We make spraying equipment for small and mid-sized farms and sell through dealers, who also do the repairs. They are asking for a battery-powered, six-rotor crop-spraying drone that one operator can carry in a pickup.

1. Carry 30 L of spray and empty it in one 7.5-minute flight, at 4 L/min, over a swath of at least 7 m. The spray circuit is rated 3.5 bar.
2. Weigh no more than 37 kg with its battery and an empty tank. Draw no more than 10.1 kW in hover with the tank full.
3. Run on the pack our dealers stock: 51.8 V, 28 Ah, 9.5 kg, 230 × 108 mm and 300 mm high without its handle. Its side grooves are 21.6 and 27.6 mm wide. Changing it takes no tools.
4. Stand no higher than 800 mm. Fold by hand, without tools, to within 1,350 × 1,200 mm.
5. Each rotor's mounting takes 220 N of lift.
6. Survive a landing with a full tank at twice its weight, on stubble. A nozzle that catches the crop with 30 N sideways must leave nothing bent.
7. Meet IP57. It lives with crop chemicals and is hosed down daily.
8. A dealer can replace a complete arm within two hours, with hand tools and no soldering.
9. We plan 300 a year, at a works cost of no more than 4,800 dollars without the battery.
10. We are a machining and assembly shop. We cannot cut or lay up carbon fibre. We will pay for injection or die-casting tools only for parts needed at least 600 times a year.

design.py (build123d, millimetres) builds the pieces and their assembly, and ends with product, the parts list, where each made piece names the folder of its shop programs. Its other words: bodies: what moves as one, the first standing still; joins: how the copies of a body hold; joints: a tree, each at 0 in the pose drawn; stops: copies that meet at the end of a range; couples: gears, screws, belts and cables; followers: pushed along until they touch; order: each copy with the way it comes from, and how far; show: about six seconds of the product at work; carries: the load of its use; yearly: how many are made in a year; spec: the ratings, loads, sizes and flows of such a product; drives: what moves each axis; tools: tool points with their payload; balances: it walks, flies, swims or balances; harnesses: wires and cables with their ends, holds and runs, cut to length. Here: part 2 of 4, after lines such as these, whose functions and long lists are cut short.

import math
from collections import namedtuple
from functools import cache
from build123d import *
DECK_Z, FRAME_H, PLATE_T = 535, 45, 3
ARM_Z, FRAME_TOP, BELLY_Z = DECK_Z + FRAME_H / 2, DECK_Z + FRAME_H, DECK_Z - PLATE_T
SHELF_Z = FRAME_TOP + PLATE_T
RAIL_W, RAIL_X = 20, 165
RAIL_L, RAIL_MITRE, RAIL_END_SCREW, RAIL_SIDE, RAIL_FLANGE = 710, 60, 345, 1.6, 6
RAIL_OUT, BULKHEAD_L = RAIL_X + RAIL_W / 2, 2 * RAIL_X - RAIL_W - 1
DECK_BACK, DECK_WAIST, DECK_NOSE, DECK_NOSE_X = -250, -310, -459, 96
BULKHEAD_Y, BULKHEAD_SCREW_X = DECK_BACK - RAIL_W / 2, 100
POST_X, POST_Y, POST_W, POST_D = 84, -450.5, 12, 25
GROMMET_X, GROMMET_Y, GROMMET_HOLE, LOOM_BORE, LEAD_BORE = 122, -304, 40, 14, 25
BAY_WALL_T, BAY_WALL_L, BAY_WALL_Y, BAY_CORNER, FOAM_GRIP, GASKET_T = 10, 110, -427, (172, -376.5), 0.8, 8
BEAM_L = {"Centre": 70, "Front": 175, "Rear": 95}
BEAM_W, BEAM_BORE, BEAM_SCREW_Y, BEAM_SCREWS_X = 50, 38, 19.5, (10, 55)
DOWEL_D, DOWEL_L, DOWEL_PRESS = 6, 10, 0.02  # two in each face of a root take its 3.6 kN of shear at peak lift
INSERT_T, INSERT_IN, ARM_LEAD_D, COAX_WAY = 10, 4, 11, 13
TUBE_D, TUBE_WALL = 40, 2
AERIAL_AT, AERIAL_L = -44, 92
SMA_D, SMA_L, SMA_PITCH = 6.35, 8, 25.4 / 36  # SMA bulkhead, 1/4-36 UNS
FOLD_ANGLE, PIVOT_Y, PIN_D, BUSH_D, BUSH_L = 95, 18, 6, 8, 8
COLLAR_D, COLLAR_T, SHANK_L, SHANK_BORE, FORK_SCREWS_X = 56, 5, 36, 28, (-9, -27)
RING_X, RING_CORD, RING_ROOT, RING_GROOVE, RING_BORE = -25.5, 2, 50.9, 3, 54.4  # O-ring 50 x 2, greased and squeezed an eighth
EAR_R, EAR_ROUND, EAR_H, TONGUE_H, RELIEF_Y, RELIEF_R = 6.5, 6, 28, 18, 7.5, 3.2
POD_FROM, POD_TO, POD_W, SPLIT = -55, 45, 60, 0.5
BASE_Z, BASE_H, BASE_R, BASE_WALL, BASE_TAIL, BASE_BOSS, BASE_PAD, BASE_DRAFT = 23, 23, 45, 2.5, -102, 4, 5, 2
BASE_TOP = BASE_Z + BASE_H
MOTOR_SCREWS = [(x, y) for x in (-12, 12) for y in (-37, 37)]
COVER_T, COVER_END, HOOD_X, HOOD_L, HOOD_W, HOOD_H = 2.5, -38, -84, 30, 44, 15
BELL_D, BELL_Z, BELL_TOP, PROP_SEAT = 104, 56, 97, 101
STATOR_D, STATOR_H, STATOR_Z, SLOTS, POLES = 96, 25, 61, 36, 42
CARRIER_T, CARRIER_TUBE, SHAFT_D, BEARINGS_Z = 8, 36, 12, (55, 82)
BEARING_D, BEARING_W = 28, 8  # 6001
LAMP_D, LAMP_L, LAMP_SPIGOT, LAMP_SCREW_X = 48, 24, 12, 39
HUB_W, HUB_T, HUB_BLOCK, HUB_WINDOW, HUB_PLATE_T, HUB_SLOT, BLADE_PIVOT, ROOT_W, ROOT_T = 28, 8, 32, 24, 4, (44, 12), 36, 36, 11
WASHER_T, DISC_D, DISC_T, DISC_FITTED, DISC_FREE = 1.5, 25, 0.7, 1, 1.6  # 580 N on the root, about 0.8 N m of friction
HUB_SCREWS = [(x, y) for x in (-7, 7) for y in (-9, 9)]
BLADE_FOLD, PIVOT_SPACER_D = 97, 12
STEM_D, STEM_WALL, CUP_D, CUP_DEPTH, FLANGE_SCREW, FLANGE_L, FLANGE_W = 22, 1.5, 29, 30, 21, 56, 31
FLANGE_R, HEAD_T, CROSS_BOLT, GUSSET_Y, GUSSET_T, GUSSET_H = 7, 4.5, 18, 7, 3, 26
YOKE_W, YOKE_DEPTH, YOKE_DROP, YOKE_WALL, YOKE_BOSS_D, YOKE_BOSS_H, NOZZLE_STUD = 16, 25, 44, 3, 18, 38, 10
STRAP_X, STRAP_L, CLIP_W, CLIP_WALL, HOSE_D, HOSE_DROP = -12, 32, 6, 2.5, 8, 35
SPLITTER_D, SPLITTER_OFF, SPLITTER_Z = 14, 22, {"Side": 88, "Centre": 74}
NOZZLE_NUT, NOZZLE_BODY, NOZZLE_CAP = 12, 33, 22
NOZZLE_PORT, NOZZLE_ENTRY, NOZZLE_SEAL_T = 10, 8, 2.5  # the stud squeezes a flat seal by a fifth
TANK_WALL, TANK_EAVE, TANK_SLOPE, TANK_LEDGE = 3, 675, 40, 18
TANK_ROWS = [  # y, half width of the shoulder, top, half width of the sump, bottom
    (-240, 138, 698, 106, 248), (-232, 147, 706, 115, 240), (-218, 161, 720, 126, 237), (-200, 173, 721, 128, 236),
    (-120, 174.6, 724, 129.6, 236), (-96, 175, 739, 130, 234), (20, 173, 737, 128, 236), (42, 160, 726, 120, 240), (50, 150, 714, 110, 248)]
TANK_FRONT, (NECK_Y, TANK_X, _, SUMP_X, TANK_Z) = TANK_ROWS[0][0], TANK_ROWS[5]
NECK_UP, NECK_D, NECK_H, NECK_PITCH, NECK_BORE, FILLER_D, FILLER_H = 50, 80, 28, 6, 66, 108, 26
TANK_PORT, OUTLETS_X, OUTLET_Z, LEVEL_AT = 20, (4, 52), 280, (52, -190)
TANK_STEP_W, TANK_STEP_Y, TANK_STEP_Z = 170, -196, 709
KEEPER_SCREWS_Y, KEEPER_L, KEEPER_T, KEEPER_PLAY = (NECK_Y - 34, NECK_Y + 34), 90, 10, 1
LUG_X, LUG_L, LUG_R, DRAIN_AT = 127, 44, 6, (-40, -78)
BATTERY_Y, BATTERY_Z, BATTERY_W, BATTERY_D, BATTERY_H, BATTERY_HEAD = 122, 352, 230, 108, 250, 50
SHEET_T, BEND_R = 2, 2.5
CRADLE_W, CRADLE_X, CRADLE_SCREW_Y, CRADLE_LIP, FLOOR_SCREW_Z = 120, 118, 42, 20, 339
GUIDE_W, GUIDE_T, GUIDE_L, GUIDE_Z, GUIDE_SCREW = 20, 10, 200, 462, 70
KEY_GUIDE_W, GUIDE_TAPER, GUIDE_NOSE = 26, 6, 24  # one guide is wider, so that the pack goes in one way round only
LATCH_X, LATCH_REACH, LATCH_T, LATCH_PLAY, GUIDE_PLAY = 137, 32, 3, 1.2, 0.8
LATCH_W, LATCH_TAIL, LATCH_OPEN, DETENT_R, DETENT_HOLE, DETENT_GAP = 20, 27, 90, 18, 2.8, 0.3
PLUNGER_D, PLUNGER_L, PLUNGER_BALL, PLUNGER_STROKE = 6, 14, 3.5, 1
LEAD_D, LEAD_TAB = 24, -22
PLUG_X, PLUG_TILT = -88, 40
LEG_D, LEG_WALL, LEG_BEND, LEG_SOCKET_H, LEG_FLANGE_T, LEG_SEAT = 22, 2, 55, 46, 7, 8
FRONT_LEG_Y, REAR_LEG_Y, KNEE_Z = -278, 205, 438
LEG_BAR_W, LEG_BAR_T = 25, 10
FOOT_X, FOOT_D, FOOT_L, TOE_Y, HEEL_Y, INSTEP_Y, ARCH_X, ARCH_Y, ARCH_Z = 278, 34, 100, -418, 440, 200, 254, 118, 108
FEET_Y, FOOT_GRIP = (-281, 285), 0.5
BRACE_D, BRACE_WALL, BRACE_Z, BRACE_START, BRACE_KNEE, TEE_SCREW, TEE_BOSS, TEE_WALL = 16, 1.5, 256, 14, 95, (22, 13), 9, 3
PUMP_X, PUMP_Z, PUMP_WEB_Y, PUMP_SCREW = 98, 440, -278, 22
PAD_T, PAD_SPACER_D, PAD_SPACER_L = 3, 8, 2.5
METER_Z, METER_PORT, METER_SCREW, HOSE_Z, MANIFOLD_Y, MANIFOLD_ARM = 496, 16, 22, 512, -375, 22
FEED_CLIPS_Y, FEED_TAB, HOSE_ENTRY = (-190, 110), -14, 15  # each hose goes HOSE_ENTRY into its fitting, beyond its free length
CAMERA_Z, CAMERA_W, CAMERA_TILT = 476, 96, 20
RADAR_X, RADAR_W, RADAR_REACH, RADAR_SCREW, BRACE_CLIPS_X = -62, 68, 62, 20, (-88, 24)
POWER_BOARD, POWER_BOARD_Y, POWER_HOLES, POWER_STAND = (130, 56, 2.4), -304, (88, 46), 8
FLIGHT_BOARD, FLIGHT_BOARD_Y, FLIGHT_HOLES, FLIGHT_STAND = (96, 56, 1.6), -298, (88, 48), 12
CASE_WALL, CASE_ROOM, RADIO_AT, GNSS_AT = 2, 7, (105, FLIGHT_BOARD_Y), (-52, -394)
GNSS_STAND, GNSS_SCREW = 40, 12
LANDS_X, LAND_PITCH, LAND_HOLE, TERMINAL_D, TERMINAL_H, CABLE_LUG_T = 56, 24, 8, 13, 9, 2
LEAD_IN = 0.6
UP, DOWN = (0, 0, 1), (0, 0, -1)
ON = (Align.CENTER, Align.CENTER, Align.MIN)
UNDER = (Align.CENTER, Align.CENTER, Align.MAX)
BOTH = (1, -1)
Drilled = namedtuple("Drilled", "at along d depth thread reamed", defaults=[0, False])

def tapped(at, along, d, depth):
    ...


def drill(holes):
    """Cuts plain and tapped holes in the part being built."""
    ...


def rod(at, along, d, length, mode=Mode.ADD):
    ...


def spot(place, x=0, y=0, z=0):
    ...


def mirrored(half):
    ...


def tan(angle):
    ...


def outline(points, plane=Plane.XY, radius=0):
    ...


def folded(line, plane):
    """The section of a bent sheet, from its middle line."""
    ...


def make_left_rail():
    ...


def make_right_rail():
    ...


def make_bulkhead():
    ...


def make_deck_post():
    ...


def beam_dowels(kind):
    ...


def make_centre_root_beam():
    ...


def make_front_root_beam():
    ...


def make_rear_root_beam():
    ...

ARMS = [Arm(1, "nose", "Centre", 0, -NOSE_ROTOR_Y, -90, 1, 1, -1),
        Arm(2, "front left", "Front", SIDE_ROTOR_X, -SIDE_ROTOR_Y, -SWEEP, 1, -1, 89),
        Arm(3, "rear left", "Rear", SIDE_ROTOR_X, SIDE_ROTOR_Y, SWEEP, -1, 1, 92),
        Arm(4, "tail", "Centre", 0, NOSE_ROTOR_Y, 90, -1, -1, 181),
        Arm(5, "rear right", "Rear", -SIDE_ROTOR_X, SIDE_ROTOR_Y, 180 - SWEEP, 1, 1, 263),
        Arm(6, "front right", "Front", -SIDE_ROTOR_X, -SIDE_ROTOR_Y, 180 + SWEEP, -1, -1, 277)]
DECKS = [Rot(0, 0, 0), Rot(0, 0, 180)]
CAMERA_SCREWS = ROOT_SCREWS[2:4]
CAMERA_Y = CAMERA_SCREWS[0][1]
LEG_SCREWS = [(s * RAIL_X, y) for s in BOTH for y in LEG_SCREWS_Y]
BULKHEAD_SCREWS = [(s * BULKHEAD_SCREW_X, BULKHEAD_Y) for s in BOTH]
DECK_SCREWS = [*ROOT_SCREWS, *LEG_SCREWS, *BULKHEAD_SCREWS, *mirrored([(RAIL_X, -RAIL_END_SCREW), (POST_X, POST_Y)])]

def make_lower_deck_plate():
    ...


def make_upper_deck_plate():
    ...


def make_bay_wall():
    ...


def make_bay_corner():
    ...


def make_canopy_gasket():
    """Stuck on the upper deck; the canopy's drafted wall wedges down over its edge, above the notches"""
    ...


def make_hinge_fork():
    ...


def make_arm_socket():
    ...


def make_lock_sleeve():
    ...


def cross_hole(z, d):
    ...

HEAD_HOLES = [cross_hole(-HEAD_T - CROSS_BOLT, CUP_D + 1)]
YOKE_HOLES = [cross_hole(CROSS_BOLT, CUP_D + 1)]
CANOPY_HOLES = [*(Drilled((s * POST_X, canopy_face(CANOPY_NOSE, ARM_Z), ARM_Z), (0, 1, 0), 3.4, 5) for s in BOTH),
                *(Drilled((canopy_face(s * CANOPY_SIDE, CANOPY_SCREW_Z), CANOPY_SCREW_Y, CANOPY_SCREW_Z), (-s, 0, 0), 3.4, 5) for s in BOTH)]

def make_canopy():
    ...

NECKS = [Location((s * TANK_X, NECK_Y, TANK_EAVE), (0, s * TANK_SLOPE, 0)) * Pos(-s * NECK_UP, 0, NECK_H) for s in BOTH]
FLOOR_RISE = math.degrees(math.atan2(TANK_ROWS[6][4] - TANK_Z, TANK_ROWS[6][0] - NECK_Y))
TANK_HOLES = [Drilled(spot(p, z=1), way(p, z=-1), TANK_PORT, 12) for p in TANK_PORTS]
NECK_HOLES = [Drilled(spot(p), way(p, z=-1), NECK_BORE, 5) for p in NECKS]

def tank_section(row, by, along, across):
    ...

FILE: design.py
def neck_thread(turn, grow=0):
    """One turn of the necks' moulded thread, 84 x 6."""
    r, z = NECK_D / 2, (turn - 2.3) * NECK_PITCH
    with BuildPart() as bead:
        with BuildLine() as path:
            Helix(NECK_PITCH, NECK_PITCH, r, (0, 0, z))
        sweep(outline([(r + x + grow * (x > 0), z + s * (half + grow)) for x, half, s in ((-1, 2, -1), (2, 0.6, -1), (2, 0.6, 1), (-1, 2, 1))], Plane.XZ),
              path.wire(), is_frenet=True)
    return bead.part


@cache
def tank_body(by):
    """The tank as a solid, so far inside its outer face."""
    mitres = [(1, 0.4), (0.4, 1), (0.3, 1), (0.2, 1), (0, 1), (0, 1), (-0.2, 1), (-0.4, 1), (-1, 0.4)]
    with BuildPart() as body:
        loft([tank_section(row, by, *mitre) for row, mitre in zip(TANK_ROWS, mitres)], ruled=True)
        # Two sunk ribs stiffen the back
        with BuildSketch(Plane.XZ.offset(by - TANK_ROWS[-1][0])), Locations((0, (TANK_Z + TANK_EAVE) / 2 + 20)), GridLocations(90, 0, 2, 1):
            RectangleRounded(40 + 0.8 * by, 380 + 0.8 * by, 16)
        extrude(amount=5, taper=45, mode=Mode.SUBTRACT)
        # A step is sunk between the shoulders, above the canopy
        with BuildSketch(Plane.XY.offset(TANK_STEP_Z + 20 - by)), Locations((0, TANK_STEP_Y - 50)):
            RectangleRounded(TANK_STEP_W + 40 + 0.8 * by, 140 + 0.8 * by, 30)
        extrude(amount=-20, taper=45, mode=Mode.SUBTRACT)
        # A lug in the waist on each side stands in its keeper's notch
        with BuildSketch(Plane.XY.offset(DECK_Z - 3 * KEEPER_T)), Locations((0, NECK_Y)):
            RectangleRounded(2 * (LUG_X - by), LUG_L - 2 * by, LUG_R - by)
        lugs = extrude(amount=FRAME_H + 2 * KEEPER_T, mode=Mode.PRIVATE)
        plain = body.part
        add(lugs)
        fillet([e for e in body.edges(Select.NEW) if all(solid.shell().distance_to(e @ 0.5) < 0.001 for solid in (plain, lugs))], 1 + by)
        for neck in NECKS:
            with BuildPart() as stub:
                with Locations(neck * Pos(0, 0, -by)):
                    Cylinder(NECK_D / 2 - by, NECK_H + 20, align=UNDER)
                fillet(stub.edges().filter_by(GeomType.CIRCLE), 3.5 - by)
            axis = Edge.make_line(spot(neck, z=-60), spot(neck))
            fillet([e for e in body.edges() if e.geom_type != GeomType.LINE and e.distance_to(spot(neck)) > NECK_D / 2 + 2
                    and all(abs(axis.distance_to(e @ t) - NECK_D / 2 + by) < 0.01 for t in (0, 0.5, 1))], 2 + by)
            if not by:
                add(neck * neck_thread(0))
    return body.part


def make_tank():
    with BuildPart() as tank:
        add(tank_body(0))
        add(tank_body(TANK_WALL), mode=Mode.SUBTRACT)
        drill(TANK_HOLES + NECK_HOLES)
    return tank.part


def make_tank_keeper():
    reach = RAIL_X - SUMP_X + TANK_LEDGE - 5
    with BuildPart() as keeper:
        with BuildSketch() as plan:
            with Locations((RAIL_W / 2, 0)):
                Rectangle(reach + RAIL_W / 2, KEEPER_L, align=(Align.MAX, Align.CENTER))
            with Locations((-RAIL_X, 0)):
                RectangleRounded(2 * (LUG_X + KEEPER_PLAY), LUG_L + 2 * KEEPER_PLAY, LUG_R + KEEPER_PLAY, mode=Mode.SUBTRACT)
            ends = plan.vertices().group_by(Axis.X)
            fillet(ends[0] + ends[-1], 2)
        extrude(amount=KEEPER_T)
        with GridLocations(0, KEEPER_SCREWS_Y[1] - KEEPER_SCREWS_Y[0], 1, 2):
            Hole(4.5 / 2)
    return keeper.part


# ---- Battery bay

HANGER_LINE = [(RAIL_OUT, FRAME_TOP + SHEET_T / 2), (CRADLE_X, FRAME_TOP + SHEET_T / 2), (CRADLE_X, BATTERY_Z - CRADLE_LIP)]
FLOOR_LINE = mirrored([(CRADLE_X - SHEET_T, BATTERY_Z - CRADLE_LIP), (CRADLE_X - SHEET_T, BATTERY_Z - SHEET_T / 2)])
LATCH_STOP = (LATCH_X + (LATCH_W + 5.5) / 2, -(LATCH_W + 5.5) / 2)  # an M3 screw's head, which the latch meets both shut and open


def make_battery_hanger():
    with BuildPart() as hanger:
        extrude(folded(HANGER_LINE, Plane.XZ), CRADLE_W / 2, both=True)
        with BuildSketch(Plane.YZ):
            with Locations((0, GUIDE_Z)):
                with GridLocations(CRADLE_W / 2 - 4, 0, 2, 1):
                    RectangleRounded(34, GUIDE_L - 20, 6)
                with GridLocations(0, 2 * GUIDE_SCREW, 1, 2):
                    Circle(4.5 / 2)
            with Locations((0, FLOOR_SCREW_Z)), GridLocations(2 * CRADLE_SCREW_Y, 0, 2, 1):
                Circle(4.5 / 2)
        extrude(amount=RAIL_X, mode=Mode.SUBTRACT)
        with BuildSketch(), Locations((LATCH_X, 0), *((RAIL_X, s * CRADLE_SCREW_Y) for s in BOTH)):
            Circle(4.5 / 2)
        with BuildSketch():
            with Locations(LATCH_STOP):
                Circle(3.2 / 2)
            with Locations((LATCH_X + DETENT_R, 0), (LATCH_X, DETENT_R)):
                Circle(DETENT_HOLE / 2)
        extrude(amount=SHELF_Z, mode=Mode.SUBTRACT)
    return hanger.part


def make_battery_floor():
    with BuildPart() as floor:
        extrude(folded(FLOOR_LINE, Plane.XZ), CRADLE_W / 2, both=True)
        with BuildSketch(), GridLocations(CRADLE_X - 14, 0, 2, 1):
            RectangleRounded(80, CRADLE_W - 44, 8)
        extrude(amount=BATTERY_Z, mode=Mode.SUBTRACT)
        for s in BOTH:
            rod((-CRADLE_X, s * CRADLE_SCREW_Y, FLOOR_SCREW_Z), (1, 0, 0), 4.5, 2 * CRADLE_X, Mode.SUBTRACT)
    return floor.part


GUIDE_HOLES = [tapped((0, s * GUIDE_SCREW, 0), UP, 4, GUIDE_T + 2) for s in BOTH]
LATCH_HOLES = [tapped((DETENT_R, 0, 0), UP, PLUNGER_D, LATCH_T + 2)]


def battery_guide(width):
    with BuildPart() as guide:
        extrude(outline(mirrored([(width / 2, -GUIDE_L / 2), (width / 2, GUIDE_L / 2 - GUIDE_NOSE), (width / 2 - GUIDE_TAPER, GUIDE_L / 2)]), radius=3), GUIDE_T)
        drill(GUIDE_HOLES)
    return guide.part


def make_battery_guide():
    return battery_guide(GUIDE_W)


def make_battery_key_guide():
    return battery_guide(KEY_GUIDE_W)


def make_battery_latch():
    with BuildPart() as latch:
        with BuildSketch(), Locations(((LATCH_TAIL - LATCH_REACH) / 2, 0)):
            RectangleRounded(LATCH_TAIL + LATCH_REACH, LATCH_W, 6)
        extrude(amount=LATCH_T)
        Hole(4.3 / 2)
        drill(LATCH_HOLES)
    return latch.part


# ---- Landing gear

LEG_TOPS = [(FRONT_LEG_Y, BELLY_Z), (REAR_LEG_Y, DECK_Z)]
LEG_BOLT = LEG_SEAT + CROSS_BOLT + 4
LEG_SOCKET_HOLES = [cross_hole(-LEG_BOLT, CUP_D)]


def make_leg_socket():
    with BuildPart() as socket:
        with BuildSketch():
            RectangleRounded(FLANGE_L, FLANGE_W, FLANGE_R)
        extrude(amount=-LEG_FLANGE_T)
        Cylinder(CUP_D / 2, LEG_SOCKET_H, align=UNDER)
        rod((0, 0, -LEG_SEAT), DOWN, LEG_D + 0.2, LEG_SOCKET_H, Mode.SUBTRACT)
        chamfer(socket.faces().sort_by(Axis.Z)[0].inner_wires()[0].edges(), LEAD_IN)
        with GridLocations(2 * FLANGE_SCREW, 0, 2, 1):
            Hole(5.5 / 2)
        drill(LEG_SOCKET_HOLES)
    return socket.part


LEG_BAR_HOLES = [tapped((x, 0, LEG_BAR_T / 2), DOWN, d, LEG_BAR_T + 2) for x, d in ((-FLANGE_SCREW, 5), (FLANGE_SCREW, 5), (0, 4))]


def make_leg_clamp_bar():
    """Lies across the rail: a rear socket's two screws pass either side of the rail and clamp it"""
    with BuildPart() as bar:
        Box(FLANGE_L, LEG_BAR_W, LEG_BAR_T)
        drill(LEG_BAR_HOLES)
    return bar.part


def loop_points(side):
    (front, front_z), (rear, rear_z) = LEG_TOPS
    ground = FOOT_D / 2
    points = [(RAIL_X, front, front_z - LEG_SEAT), (RAIL_X, front, KNEE_Z), (FOOT_X, TOE_Y, ground), (FOOT_X, -INSTEP_Y, ground), (ARCH_X, -ARCH_Y, ARCH_Z),
              (ARCH_X, ARCH_Y, ARCH_Z), (FOOT_X, INSTEP_Y, ground), (FOOT_X, HEEL_Y, ground), (RAIL_X, rear, KNEE_Z), (RAIL_X, rear, rear_z - LEG_SEAT)]
    return [Vector(side * x, y, z) for x, y, z in points]


def loop_holes(side):
    return [Drilled(tuple(Vector(side * RAIL_X, y, z - LEG_BOLT) - Vector(along) * LEG_D / 2), along, 4.2, LEG_D + 2)
            for (y, z), along in zip(LEG_TOPS, ((1, 0, 0), (0, 1, 0)))]


def bent_tube(points, d, wall, holes=()):
    with BuildPart() as tube:
        with BuildLine() as path:
            start = points[0]
            for a, b, c in zip(points, points[1:], points[2:]):
                u, v = (b - a).normalized(), (c - b).normalized()
                run = LEG_BEND * tan(u.get_angle(v) / 2)
                Line(start, b - u * run)
                TangentArc(b - u * run, start := b + v * run, tangent=u)
            Line(start, points[-1])
        with BuildSketch(Plane(points[0], z_dir=points[1] - points[0])):
            Circle(d / 2)
            Circle(d / 2 - wall, mode=Mode.SUBTRACT)
        sweep(path=path.wire())
        if holes:
            drill(holes)
    return tube.part


def make_left_landing_loop():
    return bent_tube(loop_points(1), LEG_D, LEG_WALL, loop_holes(1))


def make_right_landing_loop():
    return bent_tube(loop_points(-1), LEG_D, LEG_WALL, loop_holes(-1))


def make_foot_sleeve():
    with BuildPart() as foot:
        Cylinder(FOOT_D / 2, FOOT_L)
        Hole(LEG_D / 2 - FOOT_GRIP)
    return foot.part


def tee_place(side):
    """Where the brace meets a front leg: y along the leg, x inward along the brace."""
    knee, toe = loop_points(side)[1:3]
    leg, inward = (toe - knee).normalized(), Vector(-side, 0, 0)
    across = (inward - leg * leg.dot(inward)).normalized()
    return Location(Plane(knee + leg * (BRACE_Z - knee.Z) / leg.Z, across, across.cross(leg)))


TEES = [tee_place(s) for s in BOTH]
BRACE_POINTS = [(TEES[k] * Pos(x, 0, 0)).position for k, x in ((0, BRACE_START), (0, BRACE_KNEE), (1, BRACE_KNEE), (1, BRACE_START))]
BRACE = Pos(0, BRACE_POINTS[1].Y, BRACE_POINTS[1].Z)


def make_leg_brace():
    return bent_tube(BRACE_POINTS, BRACE_D, BRACE_WALL)


def tee_grooves(grow=0):
    with BuildPart() as grooves:
        rod((0, -30, 0), (0, 1, 0), LEG_D + 2 * grow, 60)
        rod((0, 0, 0), (1, 0, 0), BRACE_D + 2 * grow, 60)
    return grooves.part


def make_tee_clamp_half():
    x, y = TEE_SCREW
    with BuildPart() as half:
        add(tee_grooves(TEE_WALL))
        extrude(outline([(-20, -21), (50, -21), (50, 21), (-20, 21)], Plane.XY.offset(SPLIT)), LEG_D, taper=3, mode=Mode.INTERSECT)
        for s, d in zip(BOTH, (3.2, 2.4)):
            with Locations((x, s * y, SPLIT)):
                Cone(4.4, 4, TEE_BOSS - SPLIT, align=ON)
                Hole(d / 2)
        add(tee_grooves(), mode=Mode.SUBTRACT)
    return half.part


# ---- Brackets and the flight controller's case

PUMP_LINE = [(DECK_BACK, BELLY_Z - SHEET_T / 2), (PUMP_WEB_Y, BELLY_Z - SHEET_T / 2), (PUMP_WEB_Y, PUMP_Z - 42)]
PUMP_FACE = PUMP_WEB_Y - SHEET_T / 2
PUMP_SCREWS = [(i * PUMP_X, PUMP_Z + j * PUMP_SCREW) for i in BOTH for j in BOTH]
METER_SCREWS = [(s * METER_SCREW, METER_Z) for s in BOTH]


def make_pump_bracket():
    with BuildPart() as bracket:
        extrude(folded(PUMP_LINE, Plane.YZ), PUMP_X + 30, both=True)
        with BuildSketch(Plane.XZ.offset(-PUMP_WEB_Y)):
            with Locations(*PUMP_SCREWS, *METER_SCREWS):
                Circle(4.5 / 2)
            with Locations((0, PUMP_LINE[-1][1])):
                RectangleRounded(2 * PUMP_X - 60, 140, 15)
        extrude(amount=SHEET_T, both=True, mode=Mode.SUBTRACT)
        for x, y in BULKHEAD_SCREWS:
            rod((x, y, BELLY_Z), DOWN, 4.5, SHEET_T, Mode.SUBTRACT)
    return bracket.part


def make_pump_pad():
    with BuildPart() as pad:
        with BuildSketch():
            RectangleRounded(44, 2 * PUMP_SCREW + 20, 5)
            with GridLocations(0, 2 * PUMP_SCREW, 1, 2):
                Circle(PAD_SPACER_D / 2, mode=Mode.SUBTRACT)
        extrude(amount=PAD_T)
    return pad.part


CAMERA_LINE = mirrored([((CAMERA_W + SHEET_T) / 2, CAMERA_Z - 10), ((CAMERA_W + SHEET_T) / 2, BELLY_Z - SHEET_T / 2)])


def make_camera_bracket():
    with BuildPart() as bracket:
        extrude(folded(CAMERA_LINE, Plane.XZ), 10, both=True)
        rod((-CAMERA_W, 0, CAMERA_Z), (1, 0, 0), 4.5, 2 * CAMERA_W, Mode.SUBTRACT)
        for s in BOTH:
            rod((s * BEAM_SCREW_Y, 0, BELLY_Z), DOWN, 4.5, SHEET_T, Mode.SUBTRACT)
    return bracket.part


TRAY_Z, CLIP_TAB, ALTIMETER_AT = -BRACE_D / 2 - 2, -18, (-22, -26)
RADAR_LINE = [(12, TRAY_Z - SHEET_T / 2), (-RADAR_REACH, TRAY_Z - SHEET_T / 2), (-RADAR_REACH, TRAY_Z + 40)]
RADAR_Z = TRAY_Z + 26


def make_radar_tray():
    with BuildPart() as tray:
        extrude(folded(RADAR_LINE, Plane.YZ.offset(BRACE_CLIPS_X[0] - 12)), BRACE_CLIPS_X[1] - BRACE_CLIPS_X[0] + 24, dir=(1, 0, 0))
        for x, y in (*((x, CLIP_TAB) for x in BRACE_CLIPS_X), *((ALTIMETER_AT[0] + s * RADAR_SCREW, ALTIMETER_AT[1]) for s in BOTH)):
            rod((x, y, TRAY_Z), DOWN, 4.5, SHEET_T, Mode.SUBTRACT)
        for s in BOTH:
            rod((RADAR_X + s * RADAR_SCREW, -RADAR_REACH - SHEET_T, RADAR_Z), (0, 1, 0), 4.5, 2 * SHEET_T, Mode.SUBTRACT)
    return tray.part


def make_flight_controller_case():
    long, wide, thick = FLIGHT_BOARD
    skirt = FLIGHT_STAND + thick - 3
    with BuildPart() as case:
        with BuildSketch(Plane.XY.offset(-skirt)):
            RectangleRounded(long + 2 + 2 * CASE_WALL, wide + 2 + 2 * CASE_WALL, 5)
        extrude(amount=skirt + CASE_ROOM + CASE_WALL)
        chamfer(case.edges().group_by(Axis.Z)[-1], 1)
        with BuildSketch(Plane.XY.offset(-skirt)):
            RectangleRounded(long + 2, wide + 2, 3)
        extrude(amount=skirt + CASE_ROOM, mode=Mode.SUBTRACT)
        # Windows for the plugs: a row in front, one at each end
        with Locations((0, -wide / 2, -1)):
            Box(FLIGHT_HOLES[0] - 8, 7, 2 * CASE_ROOM, align=ON, mode=Mode.SUBTRACT)
        with Locations((0, 0, -1)):
            Box(2 * long, 14, CASE_ROOM, align=ON, mode=Mode.SUBTRACT)
        with GridLocations(*FLIGHT_HOLES, 2, 2):
            Cylinder(3.2, CASE_ROOM, align=ON)
            Hole(3.4 / 2)
    return case.part


def bare_board(size, holes):
    with BuildPart() as board:
        with BuildSketch():
            RectangleRounded(*size[:2], 3)
            with GridLocations(*holes, 2, 2):
                Circle(3.2 / 2, mode=Mode.SUBTRACT)
        extrude(amount=size[2])
    return board.part


def power_board(ends):
    with BuildPart() as board:
        add(bare_board(POWER_BOARD, POWER_HOLES))
        with Locations(*((s * LANDS_X, 0) for s in ends)), GridLocations(0, LAND_PITCH, 1, 2):
            Hole(LAND_HOLE / 2)
    return board.part


def make_front_power_board():
    return power_board([1])


def make_rear_power_board():
    return power_board(BOTH)


def make_flight_controller_board():
    return bare_board(FLIGHT_BOARD, FLIGHT_HOLES)


# ---- Bought: 9625 outrunner, its speed controller and the lamp

def ring(outer, inner, height):
    with BuildPart() as part:
        Cylinder(outer / 2, height, align=ON)
        Hole(inner / 2)
    return part.part


PHASES_X, PHASE_PADS_X = -27, -63


def make_motor_carrier():
    low, high = BEARINGS_Z
    seat, tube, top = BEARING_D / 2, CARRIER_TUBE / 2, BASE_TOP + CARRIER_T
    with BuildPart() as carrier:
        revolve(outline([(0, BASE_TOP), (BASE_R, BASE_TOP), (BASE_R, top), (33, top), (33, BASE_TOP + 3), (tube + 2, BASE_TOP + 3), (tube + 2, STATOR_Z),
                         (tube, STATOR_Z), (tube, high + BEARING_W), (seat, high + BEARING_W), (seat, high), (seat - 1.5, high),
                         (seat - 1.5, low + BEARING_W), (seat, low + BEARING_W), (seat, BASE_TOP + 2), (0, BASE_TOP + 2)], Plane.XZ))
        # A lip over the leads meets the controller's cover
        with BuildSketch(Plane.XY.offset(BASE_TOP)):
            Circle(BELL_D / 2 + 0.2)
            Circle(BASE_R - 1, mode=Mode.SUBTRACT)
            Rectangle(BELL_D, 78, align=(Align.MAX, Align.CENTER), mode=Mode.INTERSECT)
        extrude(amount=COVER_T)
        for x, y in MOTOR_SCREWS:
            rod((x, y, BASE_TOP), UP, 4, CARRIER_T, Mode.SUBTRACT)
        with BuildSketch(Plane.XY.offset(BASE_TOP)), Locations((PHASES_X, 0)):
            SlotOverall(24, 12, rotation=90)
        extrude(amount=CARRIER_T, mode=Mode.SUBTRACT)
    return carrier.part


TOOTH_ROOT, TOOTH_W = 34, 2.6


def make_motor_stator():
    with BuildPart() as stator:
        with BuildSketch(Plane.XY.offset(STATOR_Z)):
            Circle(TOOTH_ROOT)
            with PolarLocations(STATOR_D / 2 - 0.1, SLOTS):
                Rectangle(16, TOOTH_W, align=(Align.MAX, Align.CENTER))
                Rectangle(1.5, 6.4, align=(Align.MAX, Align.CENTER))
            with PolarLocations(25.5, 8):
                Circle(5, mode=Mode.SUBTRACT)
            Circle(CARRIER_TUBE / 2, mode=Mode.SUBTRACT)
        extrude(amount=STATOR_H)
    return stator.part


def make_motor_windings():
    with BuildPart() as windings:
        with Locations((0, 0, STATOR_Z + STATOR_H / 2)), PolarLocations(TOOTH_ROOT + 6.2, SLOTS):
            Box(11.5, 5.4, STATOR_H + 6)
            Box(12, TOOTH_W, STATOR_H, mode=Mode.SUBTRACT)
        add(Pos(0, 0, STATOR_Z - 4) * ring(2 * TOOTH_ROOT + 8, 2 * TOOTH_ROOT + 3, 2))
        with Locations((PHASES_X - 3, 0, STATOR_Z - 4)):
            Box(12, 18, 2, align=ON)
    return windings.part


MAGNET_R, MAGNET_T = STATOR_D / 2 + 0.5, 1.8


def make_motor_magnets():
    with BuildPart() as magnets:
        add(Pos(0, 0, STATOR_Z - 2) * ring(2 * (MAGNET_R + MAGNET_T), 2 * MAGNET_R, STATOR_H + 2))
        with Locations((0, 0, STATOR_Z)), PolarLocations(MAGNET_R, POLES):
            Box(6, 1.2, STATOR_H, align=ON, mode=Mode.SUBTRACT)
    return magnets.part


def make_motor_bell():
    r, inside, seat = BELL_D / 2, MAGNET_R + MAGNET_T, BEARINGS_Z[1] + BEARING_W
    with BuildPart() as bell:
        revolve(outline([(inside, BELL_Z), (r, BELL_Z), (r, BELL_TOP - 4), (r - 3, BELL_TOP - 1.5), (21, BELL_TOP + 1), (19, PROP_SEAT), (SHAFT_D / 2, PROP_SEAT),
                         (SHAFT_D / 2, seat), (8, seat), (8, seat + 2), (20, seat + 2), (22, BELL_TOP - 2), (inside, BELL_TOP - 5)], Plane.XZ))
        # Cooling slots round the rim
        with Locations((0, 0, BELL_TOP - 7)), PolarLocations(r, 14):
            Box(8, 16, 3, mode=Mode.SUBTRACT)
        for x, y in HUB_SCREWS:
            rod((x, y, PROP_SEAT), DOWN, 4, 8, Mode.SUBTRACT)
    return bell.part


def make_motor_shaft():
    with BuildPart() as shaft:
        rod((0, 0, BEARINGS_Z[0]), UP, SHAFT_D, PROP_SEAT + 4 - BEARINGS_Z[0])
        chamfer(shaft.edges().sort_by(Axis.Z)[-1], 0.5)
        rod((0, 0, BEARINGS_Z[0]), DOWN, 17, 3)  # the retainer, which carries the lift
    return shaft.part


def make_motor_bearing():
    return ring(BEARING_D, SHAFT_D, BEARING_W)


ESC_Z, ESC_H = BASE_Z + BASE_WALL, 8


def make_speed_controller():
    with BuildPart() as esc:
        with BuildSketch(Plane.XY.offset(ESC_Z)), Locations((-31, 0)):
            RectangleRounded(128, 38, 5)
        extrude(amount=ESC_H)
        with Locations((HOOD_X, 0, ESC_Z + ESC_H)), GridLocations(0, 17, 1, 2):
            Cylinder(8, 21, align=ON)
        with Locations((6, 0, ESC_Z + ESC_H)), GridLocations(13, 16, 3, 2):
            Box(10, 12, 2.3, align=ON)
    return esc.part


LAMP_SPIGOT_R = TUBE_D / 2 - TUBE_WALL - 0.1
LAMP_THREAD = (LAMP_SPIGOT_R, 0, LAMP_SCREW_X - POD_TO)


def make_lamp_body():
    with BuildPart() as body:
        Cylinder(LAMP_SPIGOT_R, LAMP_SPIGOT, align=UNDER)
        rod(LAMP_THREAD, (-1, 0, 0), 3, 8, Mode.SUBTRACT)
        Cylinder(LAMP_D / 2, 5, align=ON)
        with Locations((0, 0, 5)), PolarLocations(12, 6):
            Box(5, 5, 2, align=ON)
    return body.part


def make_lamp_lens():
    r = LAMP_D / 2
    with BuildPart() as lens:
        revolve(outline([(r, 5), (r, 15), (r - 4, LAMP_L - 2), (10, LAMP_L), (9, LAMP_L - 1), (0, LAMP_L), (0, LAMP_L - 4), (r - 6, LAMP_L - 5), (r - 3, 5)], Plane.XZ))
        with BuildSketch(Plane.XY.offset(6)), Locations((r + 6, 0)):
            RectangleRounded(17, 18, 4)
        extrude(amount=7)
        with Locations((0, 0, LAMP_L - 3)), PolarLocations(r - 2, 8, 22.5):
            Box(4, 3, 6, mode=Mode.SUBTRACT)
    return lens.part


# ---- Bought: spray fittings

ELBOW, ELBOW_Z, ELBOW_REACH = Vector(-4, 0, 3).normalized(), 9, 10


def make_nozzle_inlet():
    with BuildPart() as inlet:
        Cylinder(8, 16, align=ON)
        fillet(inlet.edges().sort_by(Axis.Z)[-1], 3)
        rod((0, 0, ELBOW_Z), ELBOW, 11, ELBOW_REACH)
        Cylinder(NOZZLE_STUD / 2, YOKE_BOSS_H + NOZZLE_NUT + NOZZLE_ENTRY, align=UNDER)
        rod((0, 0, ELBOW_Z + 2), DOWN, 5, 80, Mode.SUBTRACT)
        rod((0, 0, ELBOW_Z), ELBOW, 4, ELBOW_REACH, Mode.SUBTRACT)
    return inlet.part


def make_nozzle_nut():
    return hexagon(14, NOZZLE_STUD, NOZZLE_NUT)


def make_nozzle_body():
    with BuildPart() as body:
        Cylinder(9, NOZZLE_BODY + 8, align=UNDER)
        rod((0, 0, -NOZZLE_BODY), UP, 29, 5)
        # Anti-drip diaphragm valve
        rod((0, 0, -13), (1, 0, 0), 19, 20)
        with BuildPart() as knob:
            rod((16, 0, -13), (1, 0, 0), 30, 20)
            fillet(knob.edges().filter_by(GeomType.CIRCLE), 4)
        rod((0, 0, 0), DOWN, NOZZLE_STUD, NOZZLE_PORT, Mode.SUBTRACT)
        Hole(2.5)
    return body.part


def make_nozzle_cap():
    with BuildPart() as cap:
        revolve(outline([(9, 0), (15.5, 0), (15.5, -12), (10, -17), (6, -17), (5, -NOZZLE_CAP), (0.6, -NOZZLE_CAP), (2.5, -8), (9, -8)], Plane.XZ))
        with Locations((0, 0, -9)), GridLocations(0, 29, 1, 2):
            Box(4, 9, 16)
        with Locations((0, 0, -NOZZLE_CAP)):
            Box(12, 1.6, 4, mode=Mode.SUBTRACT)
    return cap.part


SPLITTER_IN, SPLITTER_OUT, SPLITTER_PITCH = 20, -24, 6.5


def make_splitter():
    with BuildPart() as splitter:
        rod((0, 0, -8), UP, SPLITTER_D, SPLITTER_IN + 8)
        with Locations((0, 0, CLIP_W / 2)):
            Cone(SPLITTER_D / 2 + 0.6, SPLITTER_D / 2 - 0.1, SPLITTER_IN - CLIP_W, align=ON)
        for s in BOTH:
            rod((0, s * SPLITTER_PITCH, SPLITTER_OUT), UP, 12, 20)
            rod((0, s * SPLITTER_PITCH, SPLITTER_OUT), UP, 4, 18, Mode.SUBTRACT)
        rod((0, 0, -7), UP, 5, SPLITTER_IN + 7, Mode.SUBTRACT)
        rod((0, -SPLITTER_PITCH, -6.5), (0, 1, 0), 2.5, 2 * SPLITTER_PITCH, Mode.SUBTRACT)
    return splitter.part


def make_manifold():
    with BuildPart() as cross:
        Box(18, 18, 18)
        Cylinder(6, BELLY_Z - HOSE_Z, align=ON)
        for d, mode in ((15, Mode.ADD), (5, Mode.SUBTRACT)):
            rod((-MANIFOLD_ARM, 0, 0), (1, 0, 0), d, 2 * MANIFOLD_ARM, mode)
            rod((0, -MANIFOLD_ARM, 0), (0, 1, 0), d + 0.5, 2 * MANIFOLD_ARM, mode)
        rod((0, 0, BELLY_Z - HOSE_Z), DOWN, 4, 9, Mode.SUBTRACT)
    return cross.part


PUMP_AXIS, PUMP_IN, PUMP_OUT = -31, (0, -31, -66), (0, -72, -34)


def make_pump_motor():
    with BuildPart() as motor:
        rod((0, PUMP_AXIS, -8), UP, 52, 68)
        fillet(motor.edges().sort_by(Axis.Z)[-1], 4)
        with Locations((0, PUMP_AXIS, 22)), PolarLocations(26, 9, 180, 202.5):
            Box(5, 2.5, 52)
        with Locations((0, -5, 12)):
            Box(44, 10, 40)
        rod((0, PUMP_AXIS, -8), UP, 30, 50, Mode.SUBTRACT)
        rod((0, PUMP_AXIS, 42), UP, 8.05, 10, Mode.SUBTRACT)
        rod((0, 0, PUMP_SCREW), (0, -1, 0), 4, 9, Mode.SUBTRACT)
    return motor.part


def make_pump_head():
    with BuildPart() as head:
        with BuildSketch(Plane.XY.offset(-8)), Locations((0, PUMP_AXIS)):
            RectangleRounded(68, -2 * PUMP_AXIS, 10)
        extrude(amount=-44)
        chamfer(head.edges().group_by(Axis.Z)[0], 3)
        with Locations((0, PUMP_AXIS, -52)), GridLocations(48, 42, 2, 2):
            Cylinder(4, 3, align=UNDER)
        rod(PUMP_IN, UP, 17, 15)
        rod(PUMP_OUT, (0, 1, 0), 14, 11)
        rod(PUMP_IN, UP, 8, 36, Mode.SUBTRACT)
        rod(PUMP_OUT, (0, 1, 0), 5, 41, Mode.SUBTRACT)
        rod((0, PUMP_AXIS, -8), DOWN, 8.05, 6, Mode.SUBTRACT)
        rod((0, PUMP_AXIS, -14), DOWN, 40, 12, Mode.SUBTRACT)
        rod((0, 0, -PUMP_SCREW), (0, -1, 0), 4, 9, Mode.SUBTRACT)
    return head.part


def make_pump_rotor():
    with BuildPart() as rotor:
        rod((0, 0, -20), UP, 8, 71.9)
        rod((0, 0, -7.9), UP, 29, 46)
        rod((1.5, 0, -24), UP, 22, 8)  # the eccentric that rocks the diaphragm
    return rotor.part


METER_D, METER_IN, METER_OUT = 34, -38, -46


def make_flow_meter():
    with BuildPart() as meter:
        with BuildSketch(Plane.XZ):
            RectangleRounded(66, 54, 6)
        extrude(amount=METER_D)
        for s in BOTH:
            for d, deep, mode in ((14, 0, Mode.ADD), (5, 1, Mode.SUBTRACT)):
                rod((s * METER_PORT, -METER_D / 2, METER_IN), UP, d + deep, 13 + 45 * deep, mode)
                rod((s * METER_PORT, METER_OUT, HOSE_Z - METER_Z), (0, 1, 0), d, 13 + 16 * deep, mode)
            rod((s * METER_SCREW, 0, 0), (0, -1, 0), 4, 10, Mode.SUBTRACT)
    return meter.part


def make_filler_cap():
    r, bore = FILLER_D / 2, NECK_D / 2 + 0.25
    with BuildPart() as cap:
        revolve(outline([(0, 8), (r - 12, 6.5), (r - 10, 8), (r - 4, 8), (r - 2, 6), (r - 2, 8 - FILLER_H), (r - 5, 8 - FILLER_H), (r - 5, 2),
                         (bore + 4.5, 2), (bore + 4.5, 8 - FILLER_H), (bore, 8 - FILLER_H), (bore, 1.6), (0, 1.6)], Plane.XZ))
        for turn in range(-2, 2):
            add(neck_thread(turn, 0.15), mode=Mode.SUBTRACT)
        with Locations((0, 0, 8 - FILLER_H)), PolarLocations(r - 2.5, 16):
            Cylinder(2.2, FILLER_H - 3, align=ON)
        Cylinder(6, 10, align=ON)  # breather valve
    return cap.part


def make_filler_seal():
    return ring(NECK_D, NECK_BORE, 2)


OUTLET_IN, OUTLET_OUT, STRAINER_W = -40, 26, 12.7


def make_tank_outlet():
    with BuildPart() as outlet:
        with BuildSketch(Plane.XY.offset(2)):
            RegularPolygon(14, 6)
        extrude(amount=9)
        rod((0, 0, OUTLET_IN), UP, 16, 2 - OUTLET_IN)
        rod((0, 0, OUTLET_OUT), DOWN, 21, 15)
        Hole(4)
    return outlet.part


def make_foot_strainer():
    with BuildPart() as strainer:
        add(hexagon(STRAINER_W, 8, 40))
        for z in (14, 23, 32):
            rod((-STRAINER_W, 0, z), (1, 0, 0), 6, 2 * STRAINER_W, Mode.SUBTRACT)
    return strainer.part

def make_drain_spout():
    with BuildPart() as spout:
        rod((0, 0, -5), UP, 16, 7)
        add(Pos(0, 0, 2) * hexagon(27, 12, 4))
        rod((0, 0, 6), UP, 20, 10)
        Hole(6)
    return spout.part


def make_drain_cap():
    with BuildPart() as cap:
        rod((0, 0, 7), UP, 26, 12)
        with Locations((0, 0, 7)), PolarLocations(13, 8):
            Cylinder(1.5, 11, align=ON)
        rod((0, 0, 7), UP, 20, 9, Mode.SUBTRACT)
    return cap.part


def make_level_switch():
    with BuildPart() as switch:
        rod((0, 0, -35), UP, 16, 37)
        rod((0, 0, 2), UP, 28, 12)
        rod((0, 0, 14), UP, 18, 12)
    return switch.part


# ---- Bought: battery, sensors, radio

LATCH_Z = FRAME_TOP + SHEET_T + 0.8


def make_battery():
    with BuildPart() as battery:
        with BuildSketch():
            RectangleRounded(BATTERY_W, BATTERY_D, 8)
        extrude(amount=BATTERY_H)
        chamfer(battery.edges().group_by(Axis.Z)[0], 3)
        for s, width in zip(BOTH, (GUIDE_W, KEY_GUIDE_W)):
            with Locations((s * (CRADLE_X - SHEET_T / 2), 0)):
                Box(2 * (GUIDE_T + GUIDE_PLAY), width + 2 * GUIDE_PLAY, GUIDE_Z + GUIDE_L / 2 + 4 - BATTERY_Z, align=ON, mode=Mode.SUBTRACT)
            with BuildSketch(), Locations((s * (CRADLE_X - SHEET_T / 2), 0)):
                Rectangle(2 * (GUIDE_T + GUIDE_PLAY + 3), width + 2 * (GUIDE_PLAY + 3))
            extrude(amount=6, taper=30, mode=Mode.SUBTRACT)
        with Locations((0, 0, LATCH_Z - LATCH_PLAY - BATTERY_Z)), GridLocations(BATTERY_W, 0, 2, 1):
            Box(26, 60, LATCH_T + 3, align=ON, mode=Mode.SUBTRACT)
        with Locations((0, 0, BATTERY_H / 2)), GridLocations(66, BATTERY_D, 3, 2):
            Box(56, 4, BATTERY_H - 40, mode=Mode.SUBTRACT)
        add(Pos(0, 0, BATTERY_H) * battery_head())
    return battery.part


def battery_head():
    with BuildPart() as head:
        with BuildSketch():
            RectangleRounded(BATTERY_W, BATTERY_D, 8)
        extrude(amount=BATTERY_HEAD)
        chamfer(head.edges().group_by(Axis.Z)[-1], 5)
        chamfer(head.edges().group_by(Axis.Z)[0], 1.5)
        with BuildSketch(Plane.XZ), Locations((10, BATTERY_HEAD)):
            RectangleRounded(120, 64, 16)
            RectangleRounded(96, 42, 8, mode=Mode.SUBTRACT)
        extrude(amount=11, both=True)
        with Locations((PLUG_X, 0, BATTERY_HEAD)):
            Box(16, 36, 28, mode=Mode.SUBTRACT)
        with Locations((BATTERY_W / 2, 0, BATTERY_HEAD / 2)):
            Box(6, 56, 18, mode=Mode.SUBTRACT)
        with Locations((90, 0, BATTERY_HEAD)), GridLocations(0, 14, 1, 5):
            Cylinder(3.5, 1, align=ON)  # button and charge lamps
    return head.part


PLUG_EXIT = Location((0, 0, 12), (0, -PLUG_TILT, 0)) * Pos(0, 0, 24)


def make_battery_plug():
    with BuildPart() as plug:
        Box(16.06, 36.06, 14, align=UNDER)
        with BuildSketch():
            RectangleRounded(26, 44, 6)
        extrude(amount=20)
        with BuildSketch(Plane(PLUG_EXIT)):
            RectangleRounded(16, 32, 7)
        extrude(amount=-22)
    return plug.part


def housing(long, wide, high, radius):
    with BuildPart() as box:
        with BuildSketch():
            RectangleRounded(long, wide, radius)
        extrude(amount=high)
        fillet(box.edges().group_by(Axis.Z)[-1], 2)
    return box.part


RADAR_T = 14


def make_radar():
    with BuildPart() as radar:
        add(housing(RADAR_W, RADAR_W, RADAR_T, 6))
        for s in BOTH:
            rod((s * RADAR_SCREW, 0, 0), UP, 4, 10, Mode.SUBTRACT)
    return radar.part


def make_radome():
    return housing(RADAR_W - 5, RADAR_W - 5, 5, 4)


def make_camera():
    with BuildPart() as camera:
        add(Pos(0, 0, -14) * housing(CAMERA_W, 30, 28, 8))
        add(Pos(0, 0, -18) * housing(38, 40, 40, 6))
        rod((0, 0, 22), UP, 22, 9)
        rod((0, 0, 29), UP, 15, 2, Mode.SUBTRACT)
        for s in BOTH:
            rod((s * 34, 0, 14), UP, 24, 8)
            rod((s * CAMERA_W / 2, 0, 0), (-s, 0, 0), 4, 10, Mode.SUBTRACT)
    return camera.part


def make_camera_lamp():
    with BuildPart() as lamp:
        Cylinder(9, 3, align=ON)
        fillet(lamp.edges().sort_by(Axis.Z)[-1], 2)
    return lamp.part


RADIO_SIZE, GNSS_D = (44, 52, 15), 54


def make_radio():
    return housing(*RADIO_SIZE, 4)


def make_gnss_receiver():
    with BuildPart() as puck:
        Cylinder(GNSS_D / 2, 16, align=ON)
        fillet(puck.edges().sort_by(Axis.Z)[-1], 6)
        with GridLocations(2 * GNSS_SCREW, 0, 2, 1):
            Cylinder(1.5, 7, align=ON, mode=Mode.SUBTRACT)
    return puck.part


def make_gnss_pillar():
    with BuildPart() as pillar:
        add(hexagon(6, 3, GNSS_STAND))
        rod((0, 0, 8), UP, 3, GNSS_STAND - 2)
    return pillar.part


DAMPER_THREADS = [((0, 0, 0), UP, 4.5), ((0, 0, FLIGHT_STAND), DOWN, 4.5)]


def make_controller_damper():
    """On four of these the flight controller and its case swing at about 25 Hz, half the rotors' frequency in hover."""
    with BuildPart() as damper:
        Cylinder(3.2, FLIGHT_STAND, align=ON)
        with Locations((0, 0, FLIGHT_STAND / 2)):
            Sphere(4.2)
        for at, along, depth in DAMPER_THREADS:
            rod(at, along, 3, depth, Mode.SUBTRACT)
    return damper.part


def make_power_terminal():
    with BuildPart() as terminal:
        Cylinder(TERMINAL_D / 2, TERMINAL_H, align=ON)
        Cylinder(LAND_HOLE / 2 - 0.05, POWER_BOARD[2], align=UNDER)
        Hole(3)
    return terminal.part


def make_detent_body():
    with BuildPart() as body:
        Cylinder(PLUNGER_D / 2, PLUNGER_L, align=ON)
        chamfer(body.edges().filter_by(GeomType.CIRCLE), 0.5)
        rod((0, 0, 0), UP, PLUNGER_BALL - 0.12, 0.2, Mode.SUBTRACT)
        rod((0, 0, 0.2), UP, PLUNGER_BALL + 0.1, 8, Mode.SUBTRACT)
        with Locations((0, 0, PLUNGER_L)):
            Box(2 * PLUNGER_D, 1, 2.4, mode=Mode.SUBTRACT)
    return body.part


def make_detent_ball():
    with BuildPart() as ball, Locations((0, 0, PLUNGER_BALL / 2 - PLUNGER_STROKE)):
        Sphere(PLUNGER_BALL / 2)
    return ball.part


def make_aerial():
    with BuildPart() as aerial:
        revolve(outline([(0, SMA_L), (SMA_D / 2, SMA_L), (SMA_D / 2, 0), (5.5, 0), (5.5, -18), (4.5, -22), (3.5, 2 - AERIAL_L), (2, -AERIAL_L), (0, -AERIAL_L)], Plane.XZ))
    return aerial.part


# ---- Bought: standard parts

def hexagon(flats, bore, height):
    with BuildPart() as part:
        with BuildSketch():
            RegularPolygon(flats / 2, 6, major_radius=False)
            Circle(bore / 2, mode=Mode.SUBTRACT)
        extrude(amount=height)
    return part.part


def cap_screw(d, length):
    head, key = {2.5: (4.5, 2), 3: (5.5, 2.5), 4: (7, 3), 5: (8.5, 4), 6: (10, 5)}[d]
    with BuildPart() as screw:
        revolve(outline([(0, -length), (0.38 * d, -length), (d / 2, 0.12 * d - length), (d / 2, 0), (head / 2, 0), (head / 2, 0.9 * d), (0.45 * head, d), (0, d)], Plane.XZ))
        with BuildSketch(Plane.XY.offset(d)):
            RegularPolygon(key / 2, 6, major_radius=False)
        extrude(amount=-0.55 * d, mode=Mode.SUBTRACT)
    return screw.part


def button_screw(d, length):
    head, high, key = {3: (5.7, 1.65, 2), 4: (7.6, 2.2, 2.5), 5: (9.5, 2.75, 3)}[d]
    with BuildPart() as screw:
        revolve(outline([(0, -length), (0.38 * d, -length), (d / 2, 0.12 * d - length), (d / 2, 0), (head / 2, 0), (head / 2, 0.15 * high),
                         (0.42 * head, 0.6 * high), (0.24 * head, high), (0, high)], Plane.XZ))
        with BuildSketch(Plane.XY.offset(high)):
            RegularPolygon(key / 2, 6, major_radius=False)
        extrude(amount=-0.6 * high, mode=Mode.SUBTRACT)
    return screw.part


def flanged_screw(length):
    with BuildPart() as screw:
        add(button_screw(4, length))
        Cylinder(9.4 / 2, 0.8, align=ON)
    return screw.part


def make_socket_set_screw():
    with BuildPart() as screw:
        Cylinder(1.5, 4, align=UNDER)
        chamfer(screw.edges().filter_by(GeomType.CIRCLE), 0.3)
        with BuildSketch():
            RegularPolygon(0.75, 6, major_radius=False)
        extrude(amount=-2, mode=Mode.SUBTRACT)
    return screw.part


def make_tapping_screw():
    with BuildPart() as screw:
        revolve(outline([(0, -16), (0.3, -16), (1.45, -13.7), (1.45, 0), (2.75, 0), (2.75, 1.4), (1.8, 2.4), (0, 2.4)], Plane.XZ))
        with Locations((0, 0, 2.4)), PolarLocations(0, 2, 0, 180):
            Box(3, 0.7, 2.6, mode=Mode.SUBTRACT)
    return screw.part


def lock_nut(d):
    flats, high = {3: (5.5, 4), 4: (7, 5)}[d]
    with BuildPart() as nut:
        add(hexagon(flats, d, 0.8 * d))
        add(ring(flats - 0.4, d, high))
    return nut.part


def dowel(d, length):
    with BuildPart() as pin:
        Cylinder(d / 2, length, align=ON)
        chamfer(pin.edges().filter_by(GeomType.CIRCLE), 0.5)
    return pin.part


def make_blade_disc_spring():
    """As fitted: DISC_FREE high before the pivot bolt draws the plate down onto the spacer."""
    inner, outer = PIVOT_SPACER_D / 2 + 0.1, DISC_D / 2
    with BuildPart() as disc:
        revolve(outline([(inner, 0), (outer, DISC_FITTED - DISC_T), (outer, DISC_FITTED), (inner, DISC_T)], Plane.XZ))
    return disc.part


def make_lead_insert():
    """Grips an arm's lead in the root and shuts the bore; the small way takes an aerial's cable."""
    with BuildPart() as insert:
        rod((0, 0, 0), (1, 0, 0), BEAM_BORE + 2.8, INSERT_T)
        chamfer(insert.edges().filter_by(GeomType.CIRCLE), 2)
        rod((0, 0, 0), (1, 0, 0), ARM_LEAD_D, INSERT_T, Mode.SUBTRACT)
        rod((0, 0, COAX_WAY), (1, 0, 0), 3, INSERT_T, Mode.SUBTRACT)
    return insert.part


def make_sleeve_ring():
    with BuildPart() as o_ring:
        Torus((RING_ROOT + RING_CORD) / 2, RING_CORD / 2)
    return o_ring.part


def make_edge_guard():
    with BuildPart() as guard:
        with BuildSketch():
            with Locations((-1.5, 0)):
                SlotOverall(11, RAIL_SIDE + 1.4)
            with Locations((-3.5, 0)):
                Rectangle(10, RAIL_SIDE - 0.2, mode=Mode.SUBTRACT)
        extrude(amount=FRAME_H / 2 - RAIL_FLANGE - 3, both=True)
    return guard.part


def p_clip(d, tab):
    with BuildPart() as clip:
        with BuildSketch(Plane.YZ):
            Circle(d / 2 + 2)
            with Locations((0, -d / 2 - 2)):
                Rectangle(7 - tab, 2, align=(Align.MAX, Align.MIN))
            Circle(d / 2, mode=Mode.SUBTRACT)
        extrude(amount=6, both=True)
        with Locations((0, tab, 0)):
            Hole(4.3 / 2)
    return clip.part


def grommet(hole, bore, barb):
    r, lip = hole / 2, hole / 2 + 2.5
    with BuildPart() as part:
        revolve(outline([(bore / 2, 2), (lip, 2), (lip, 0), (r, 0), (r, -PLATE_T), (r + barb, -PLATE_T), (r, -PLATE_T - 2), (bore / 2, -PLATE_T - 2)], Plane.XZ))
    return part.part


def membrane_grommet(bore):
    """What the leads leave of the bore is closed with a bead of silicone"""
    with BuildPart() as part:
        add(grommet(GROMMET_HOLE, GROMMET_HOLE - 6, 2))
        rod((0, 0, -0.75), DOWN, GROMMET_HOLE - 4, 1.5)
        if bore:
            Hole(bore / 2)
    return part.part


# ---- Places

def facing(place, at, toward):
    return place * Location(Plane(at, z_dir=toward))


def at_hole(place, hole, back=0):
    return facing(place, Vector(hole.at) - Vector(hole.along) * back, -Vector(hole.along))


def of_kind(kind):
    return [a for a in ARMS if kind in (a.kind, a.boom_kind)]


def cross_bolts(side):
    """Bolt heads (side -1) or nuts (side 1) on the boom cups and the leg sockets."""
    cups = [facing(place, (0, side * (CUP_D / 2 + 0.05), holes[0].at[2]), (0, side, 0)) for a in ARMS for place, holes in ((a.head, HEAD_HOLES), (a.yoke, YOKE_HOLES))]
    return cups + [facing(place, (0, side * CUP_D / 2, -LEG_BOLT), (0, side, 0)) for place in LEG_SOCKETS]


FRAME = Location()
RAILS = [Location((s * RAIL_X, 0, ARM_Z), (0, 0, 90)) for s in BOTH]
RAIL_EDGE = (RAIL_W - RAIL_SIDE) / 2
EDGE_GUARDS = [Location((s * (RAIL_X - RAIL_EDGE), e * (RAIL_L / 2 - RAIL_EDGE * tan(RAIL_MITRE)), ARM_Z), (0, 0, 90 * e)) for s in BOTH for e in BOTH]
LEAD_CLIP = Location((LEAD_TAB - RAIL_X, REAR_LEG_Y, FRAME_TOP + LEG_BAR_T + LEAD_D / 2 + 2), (0, 0, 90))
LEG_SOCKETS = [Location((s * RAIL_X, y, z), (0, 0, turn * s)) for s in BOTH for (y, z), turn in zip(LEG_TOPS, (90, 180))]
LOWER_SCREWS = [[p for p in DECK_SCREWS if p not in others + LEG_SCREWS] for others in (CAMERA_SCREWS + BULKHEAD_SCREWS, [])]
INSERTS = [a.beam * Pos(INSERT_IN - BEAM_L[a.kind], 0, 0) for a in ARMS]
TEE_HALVES = [tee * Rot(turn, 0, 0) for tee in TEES for turn in (0, 180)]
BAY = [Location((0, BATTERY_Y, 0), (0, 0, turn)) for turn in (0, 180)]
BATTERY_PLUG = Pos(PLUG_X, BATTERY_Y, BATTERY_Z + BATTERY_H + BATTERY_HEAD)
STRAINERS = [Location((x, NECK_Y, TANK_Z + TANK_WALL), (FLOOR_RISE - 90, 0, 0)) * Pos(0, -STRAINER_W / 2, 2) for x in OUTLETS_X]
PUMPS = [Pos(s * PUMP_X, PUMP_FACE - PAD_SPACER_L, PUMP_Z) for s in BOTH]
METER = Pos(0, PUMP_FACE, METER_Z)
MANIFOLDS = [deck * Pos(-METER_PORT, MANIFOLD_Y, HOSE_Z) for deck in DECKS]
FEED_CLIPS = [Location(Plane((RAIL_X - FEED_TAB, y, DECK_Z - HOSE_D / 2 - 2), (0, 1, 0), DOWN)) for y in FEED_CLIPS_Y]
CAMERA = Location((0, CAMERA_Y, CAMERA_Z), (90 + CAMERA_TILT, 0, 0))
RADARS = [BRACE * Location((RADAR_X, -RADAR_REACH - SHEET_T / 2, RADAR_Z), (90, 0, 0)), BRACE * Location((*ALTIMETER_AT, TRAY_Z - SHEET_T), (180, 0, 0))]
POWER_Z, FLIGHT_Z = DECK_Z + POWER_STAND, SHELF_Z + FLIGHT_STAND
CASE_Z = FLIGHT_Z + FLIGHT_BOARD[2]
RADIO, GNSS = Pos(*RADIO_AT, SHELF_Z), [deck * Pos(*GNSS_AT, SHELF_Z + GNSS_STAND) for deck in DECKS]
TERMINALS = [DECKS[k] * Pos(side * LANDS_X, POWER_BOARD_Y + pole * LAND_PITCH / 2, POWER_Z + POWER_BOARD[2]) for k, side in ((0, 1), (1, -1), (1, 1)) for pole in BOTH]
GUIDES = [place * Location(Plane((CRADLE_X - SHEET_T / 2, 0, GUIDE_Z), (0, -1, 0), (-1, 0, 0))) for place in BAY]
DETENTS = [place * Pos(LATCH_X + DETENT_R, 0, FRAME_TOP + SHEET_T + DETENT_GAP) for place in BAY]
LAMP = Location((POD_TO, 0, 0), (0, 90, 0))
BLADE_Z, NUT_Z = HUB_T + WASHER_T + ROOT_T / 2, -YOKE_BOSS_H - NOZZLE_NUT

if __name__ == "__main__":
    def copies(piece, places):
        return [place * piece for place in places]

    pods = [a.pod for a in ARMS]
    nozzles = [place for a in ARMS for place in a.nozzles]
    pivots = [place for a in ARMS for place in a.pivots]
    leg_seats = [[facing(place, (s * FLANGE_SCREW, 0, -LEG_FLANGE_T), DOWN) for place in LEG_SOCKETS[k::2] for s in BOTH] for k in (0, 1)]
    assembly = Compound(children=[
        *copies(make_lower_deck_plate(), [deck * Pos(0, 0, BELLY_Z) for deck in DECKS]),  # Lower deck plate
        *copies(make_upper_deck_plate(), [deck * Pos(0, 0, FRAME_TOP) for deck in DECKS]),  # Upper deck plate
        RAILS[0] * make_left_rail(),  # Left rail-1
        RAILS[1] * make_right_rail(),  # Right rail-1
        *copies(make_edge_guard(), EDGE_GUARDS),  # Edge guard
        *copies(make_bulkhead(), [deck * Pos(0, BULKHEAD_Y, ARM_Z) for deck in DECKS]),  # Bulkhead
        *copies(make_deck_post(), [deck * Pos(s * POST_X, POST_Y, ARM_Z) for deck in DECKS for s in BOTH]),  # Deck post
        *copies(button_screw(4, 10), [deck * Pos(x, y, SHELF_Z) for deck in DECKS for x, y in DECK_SCREWS]),  # Upper deck screw
        *copies(button_screw(4, 10), [facing(deck, (x, y, BELLY_Z), DOWN) for deck, row in zip(DECKS, LOWER_SCREWS) for x, y in row]),  # Lower deck screw
        *copies(button_screw(5, 10), [facing(DECKS[1], (x, y, BELLY_Z), DOWN) for x, y in LEG_SCREWS]),  # Rail screw
        *copies(membrane_grommet(LOOM_BORE), [Pos(s * GROMMET_X, GROMMET_Y, DECK_Z) for s in BOTH]),  # Deck grommet
        Pos(-GROMMET_X, -GROMMET_Y, DECK_Z) * membrane_grommet(LEAD_BORE),  # Lead grommet-1
        Pos(GROMMET_X, -GROMMET_Y, DECK_Z) * membrane_grommet(0),  # Blind grommet-1
        *copies(make_bay_wall(), [deck * Pos(s * ((BEAM_W + BAY_WALL_L) / 2 - FOAM_GRIP), BAY_WALL_Y, ARM_Z) for deck in DECKS for s in BOTH]),  # Bay wall
        *copies(make_bay_corner(), [deck * Pos(x, y, ARM_Z) for deck in DECKS for x, y in mirrored([BAY_CORNER])]),  # Bay corner
        *copies(make_canopy_gasket(), [deck * Pos(0, 0, SHELF_Z) for deck in DECKS]),  # Canopy gasket
        *copies(make_canopy(), DECKS),  # Canopy
        *copies(button_screw(3, 8), [at_hole(deck, hole) for deck in DECKS for hole in CANOPY_HOLES]),  # Canopy screw

        *copies(make_centre_root_beam(), [a.root for a in of_kind("Centre")]),  # Centre root beam
        *copies(make_front_root_beam(), [a.root for a in of_kind("Front")]),  # Front root beam
        *copies(make_rear_root_beam(), [a.root for a in of_kind("Rear")]),  # Rear root beam
        *copies(dowel(DOWEL_D, DOWEL_L), [facing(a.root, (x, y, s * (FRAME_H / 2 + PLATE_T)), (0, 0, -s))
                                          for a in ARMS for s in BOTH for x, y in beam_dowels(a.kind)]),  # Root dowel
        *copies(make_lead_insert(), INSERTS),  # Lead insert
        *copies(make_hinge_fork(), [a.fold for a in ARMS]),  # Hinge fork
        *copies(button_screw(4, 10), [facing(a.beam, (x, s * BEAM_W / 2, 0), (0, s, 0)) for a in ARMS for s in BOTH for x in FORK_SCREWS_X]),  # Fork screw
        *copies(make_sleeve_ring(), [a.hinge * Location((RING_X, 0, 0), (0, 90, 0)) for a in ARMS]),  # Sleeve O-ring
        *copies(dowel(PIN_D, EAR_H), [a.fold * Pos(0, PIVOT_Y, -EAR_H / 2) for a in ARMS]),  # Hinge pin
        *copies(ring(BUSH_D, PIN_D + 0.04, BUSH_L), [a.fold * Pos(0, PIVOT_Y, z) for a in ARMS for z in (TONGUE_H / 2 - BUSH_L, -TONGUE_H / 2)]),  # Hinge bush
        *copies(make_arm_socket(), [a.fold for a in ARMS]),  # Arm socket
        *copies(make_lock_sleeve(), [a.hinge for a in ARMS]),  # Lock sleeve
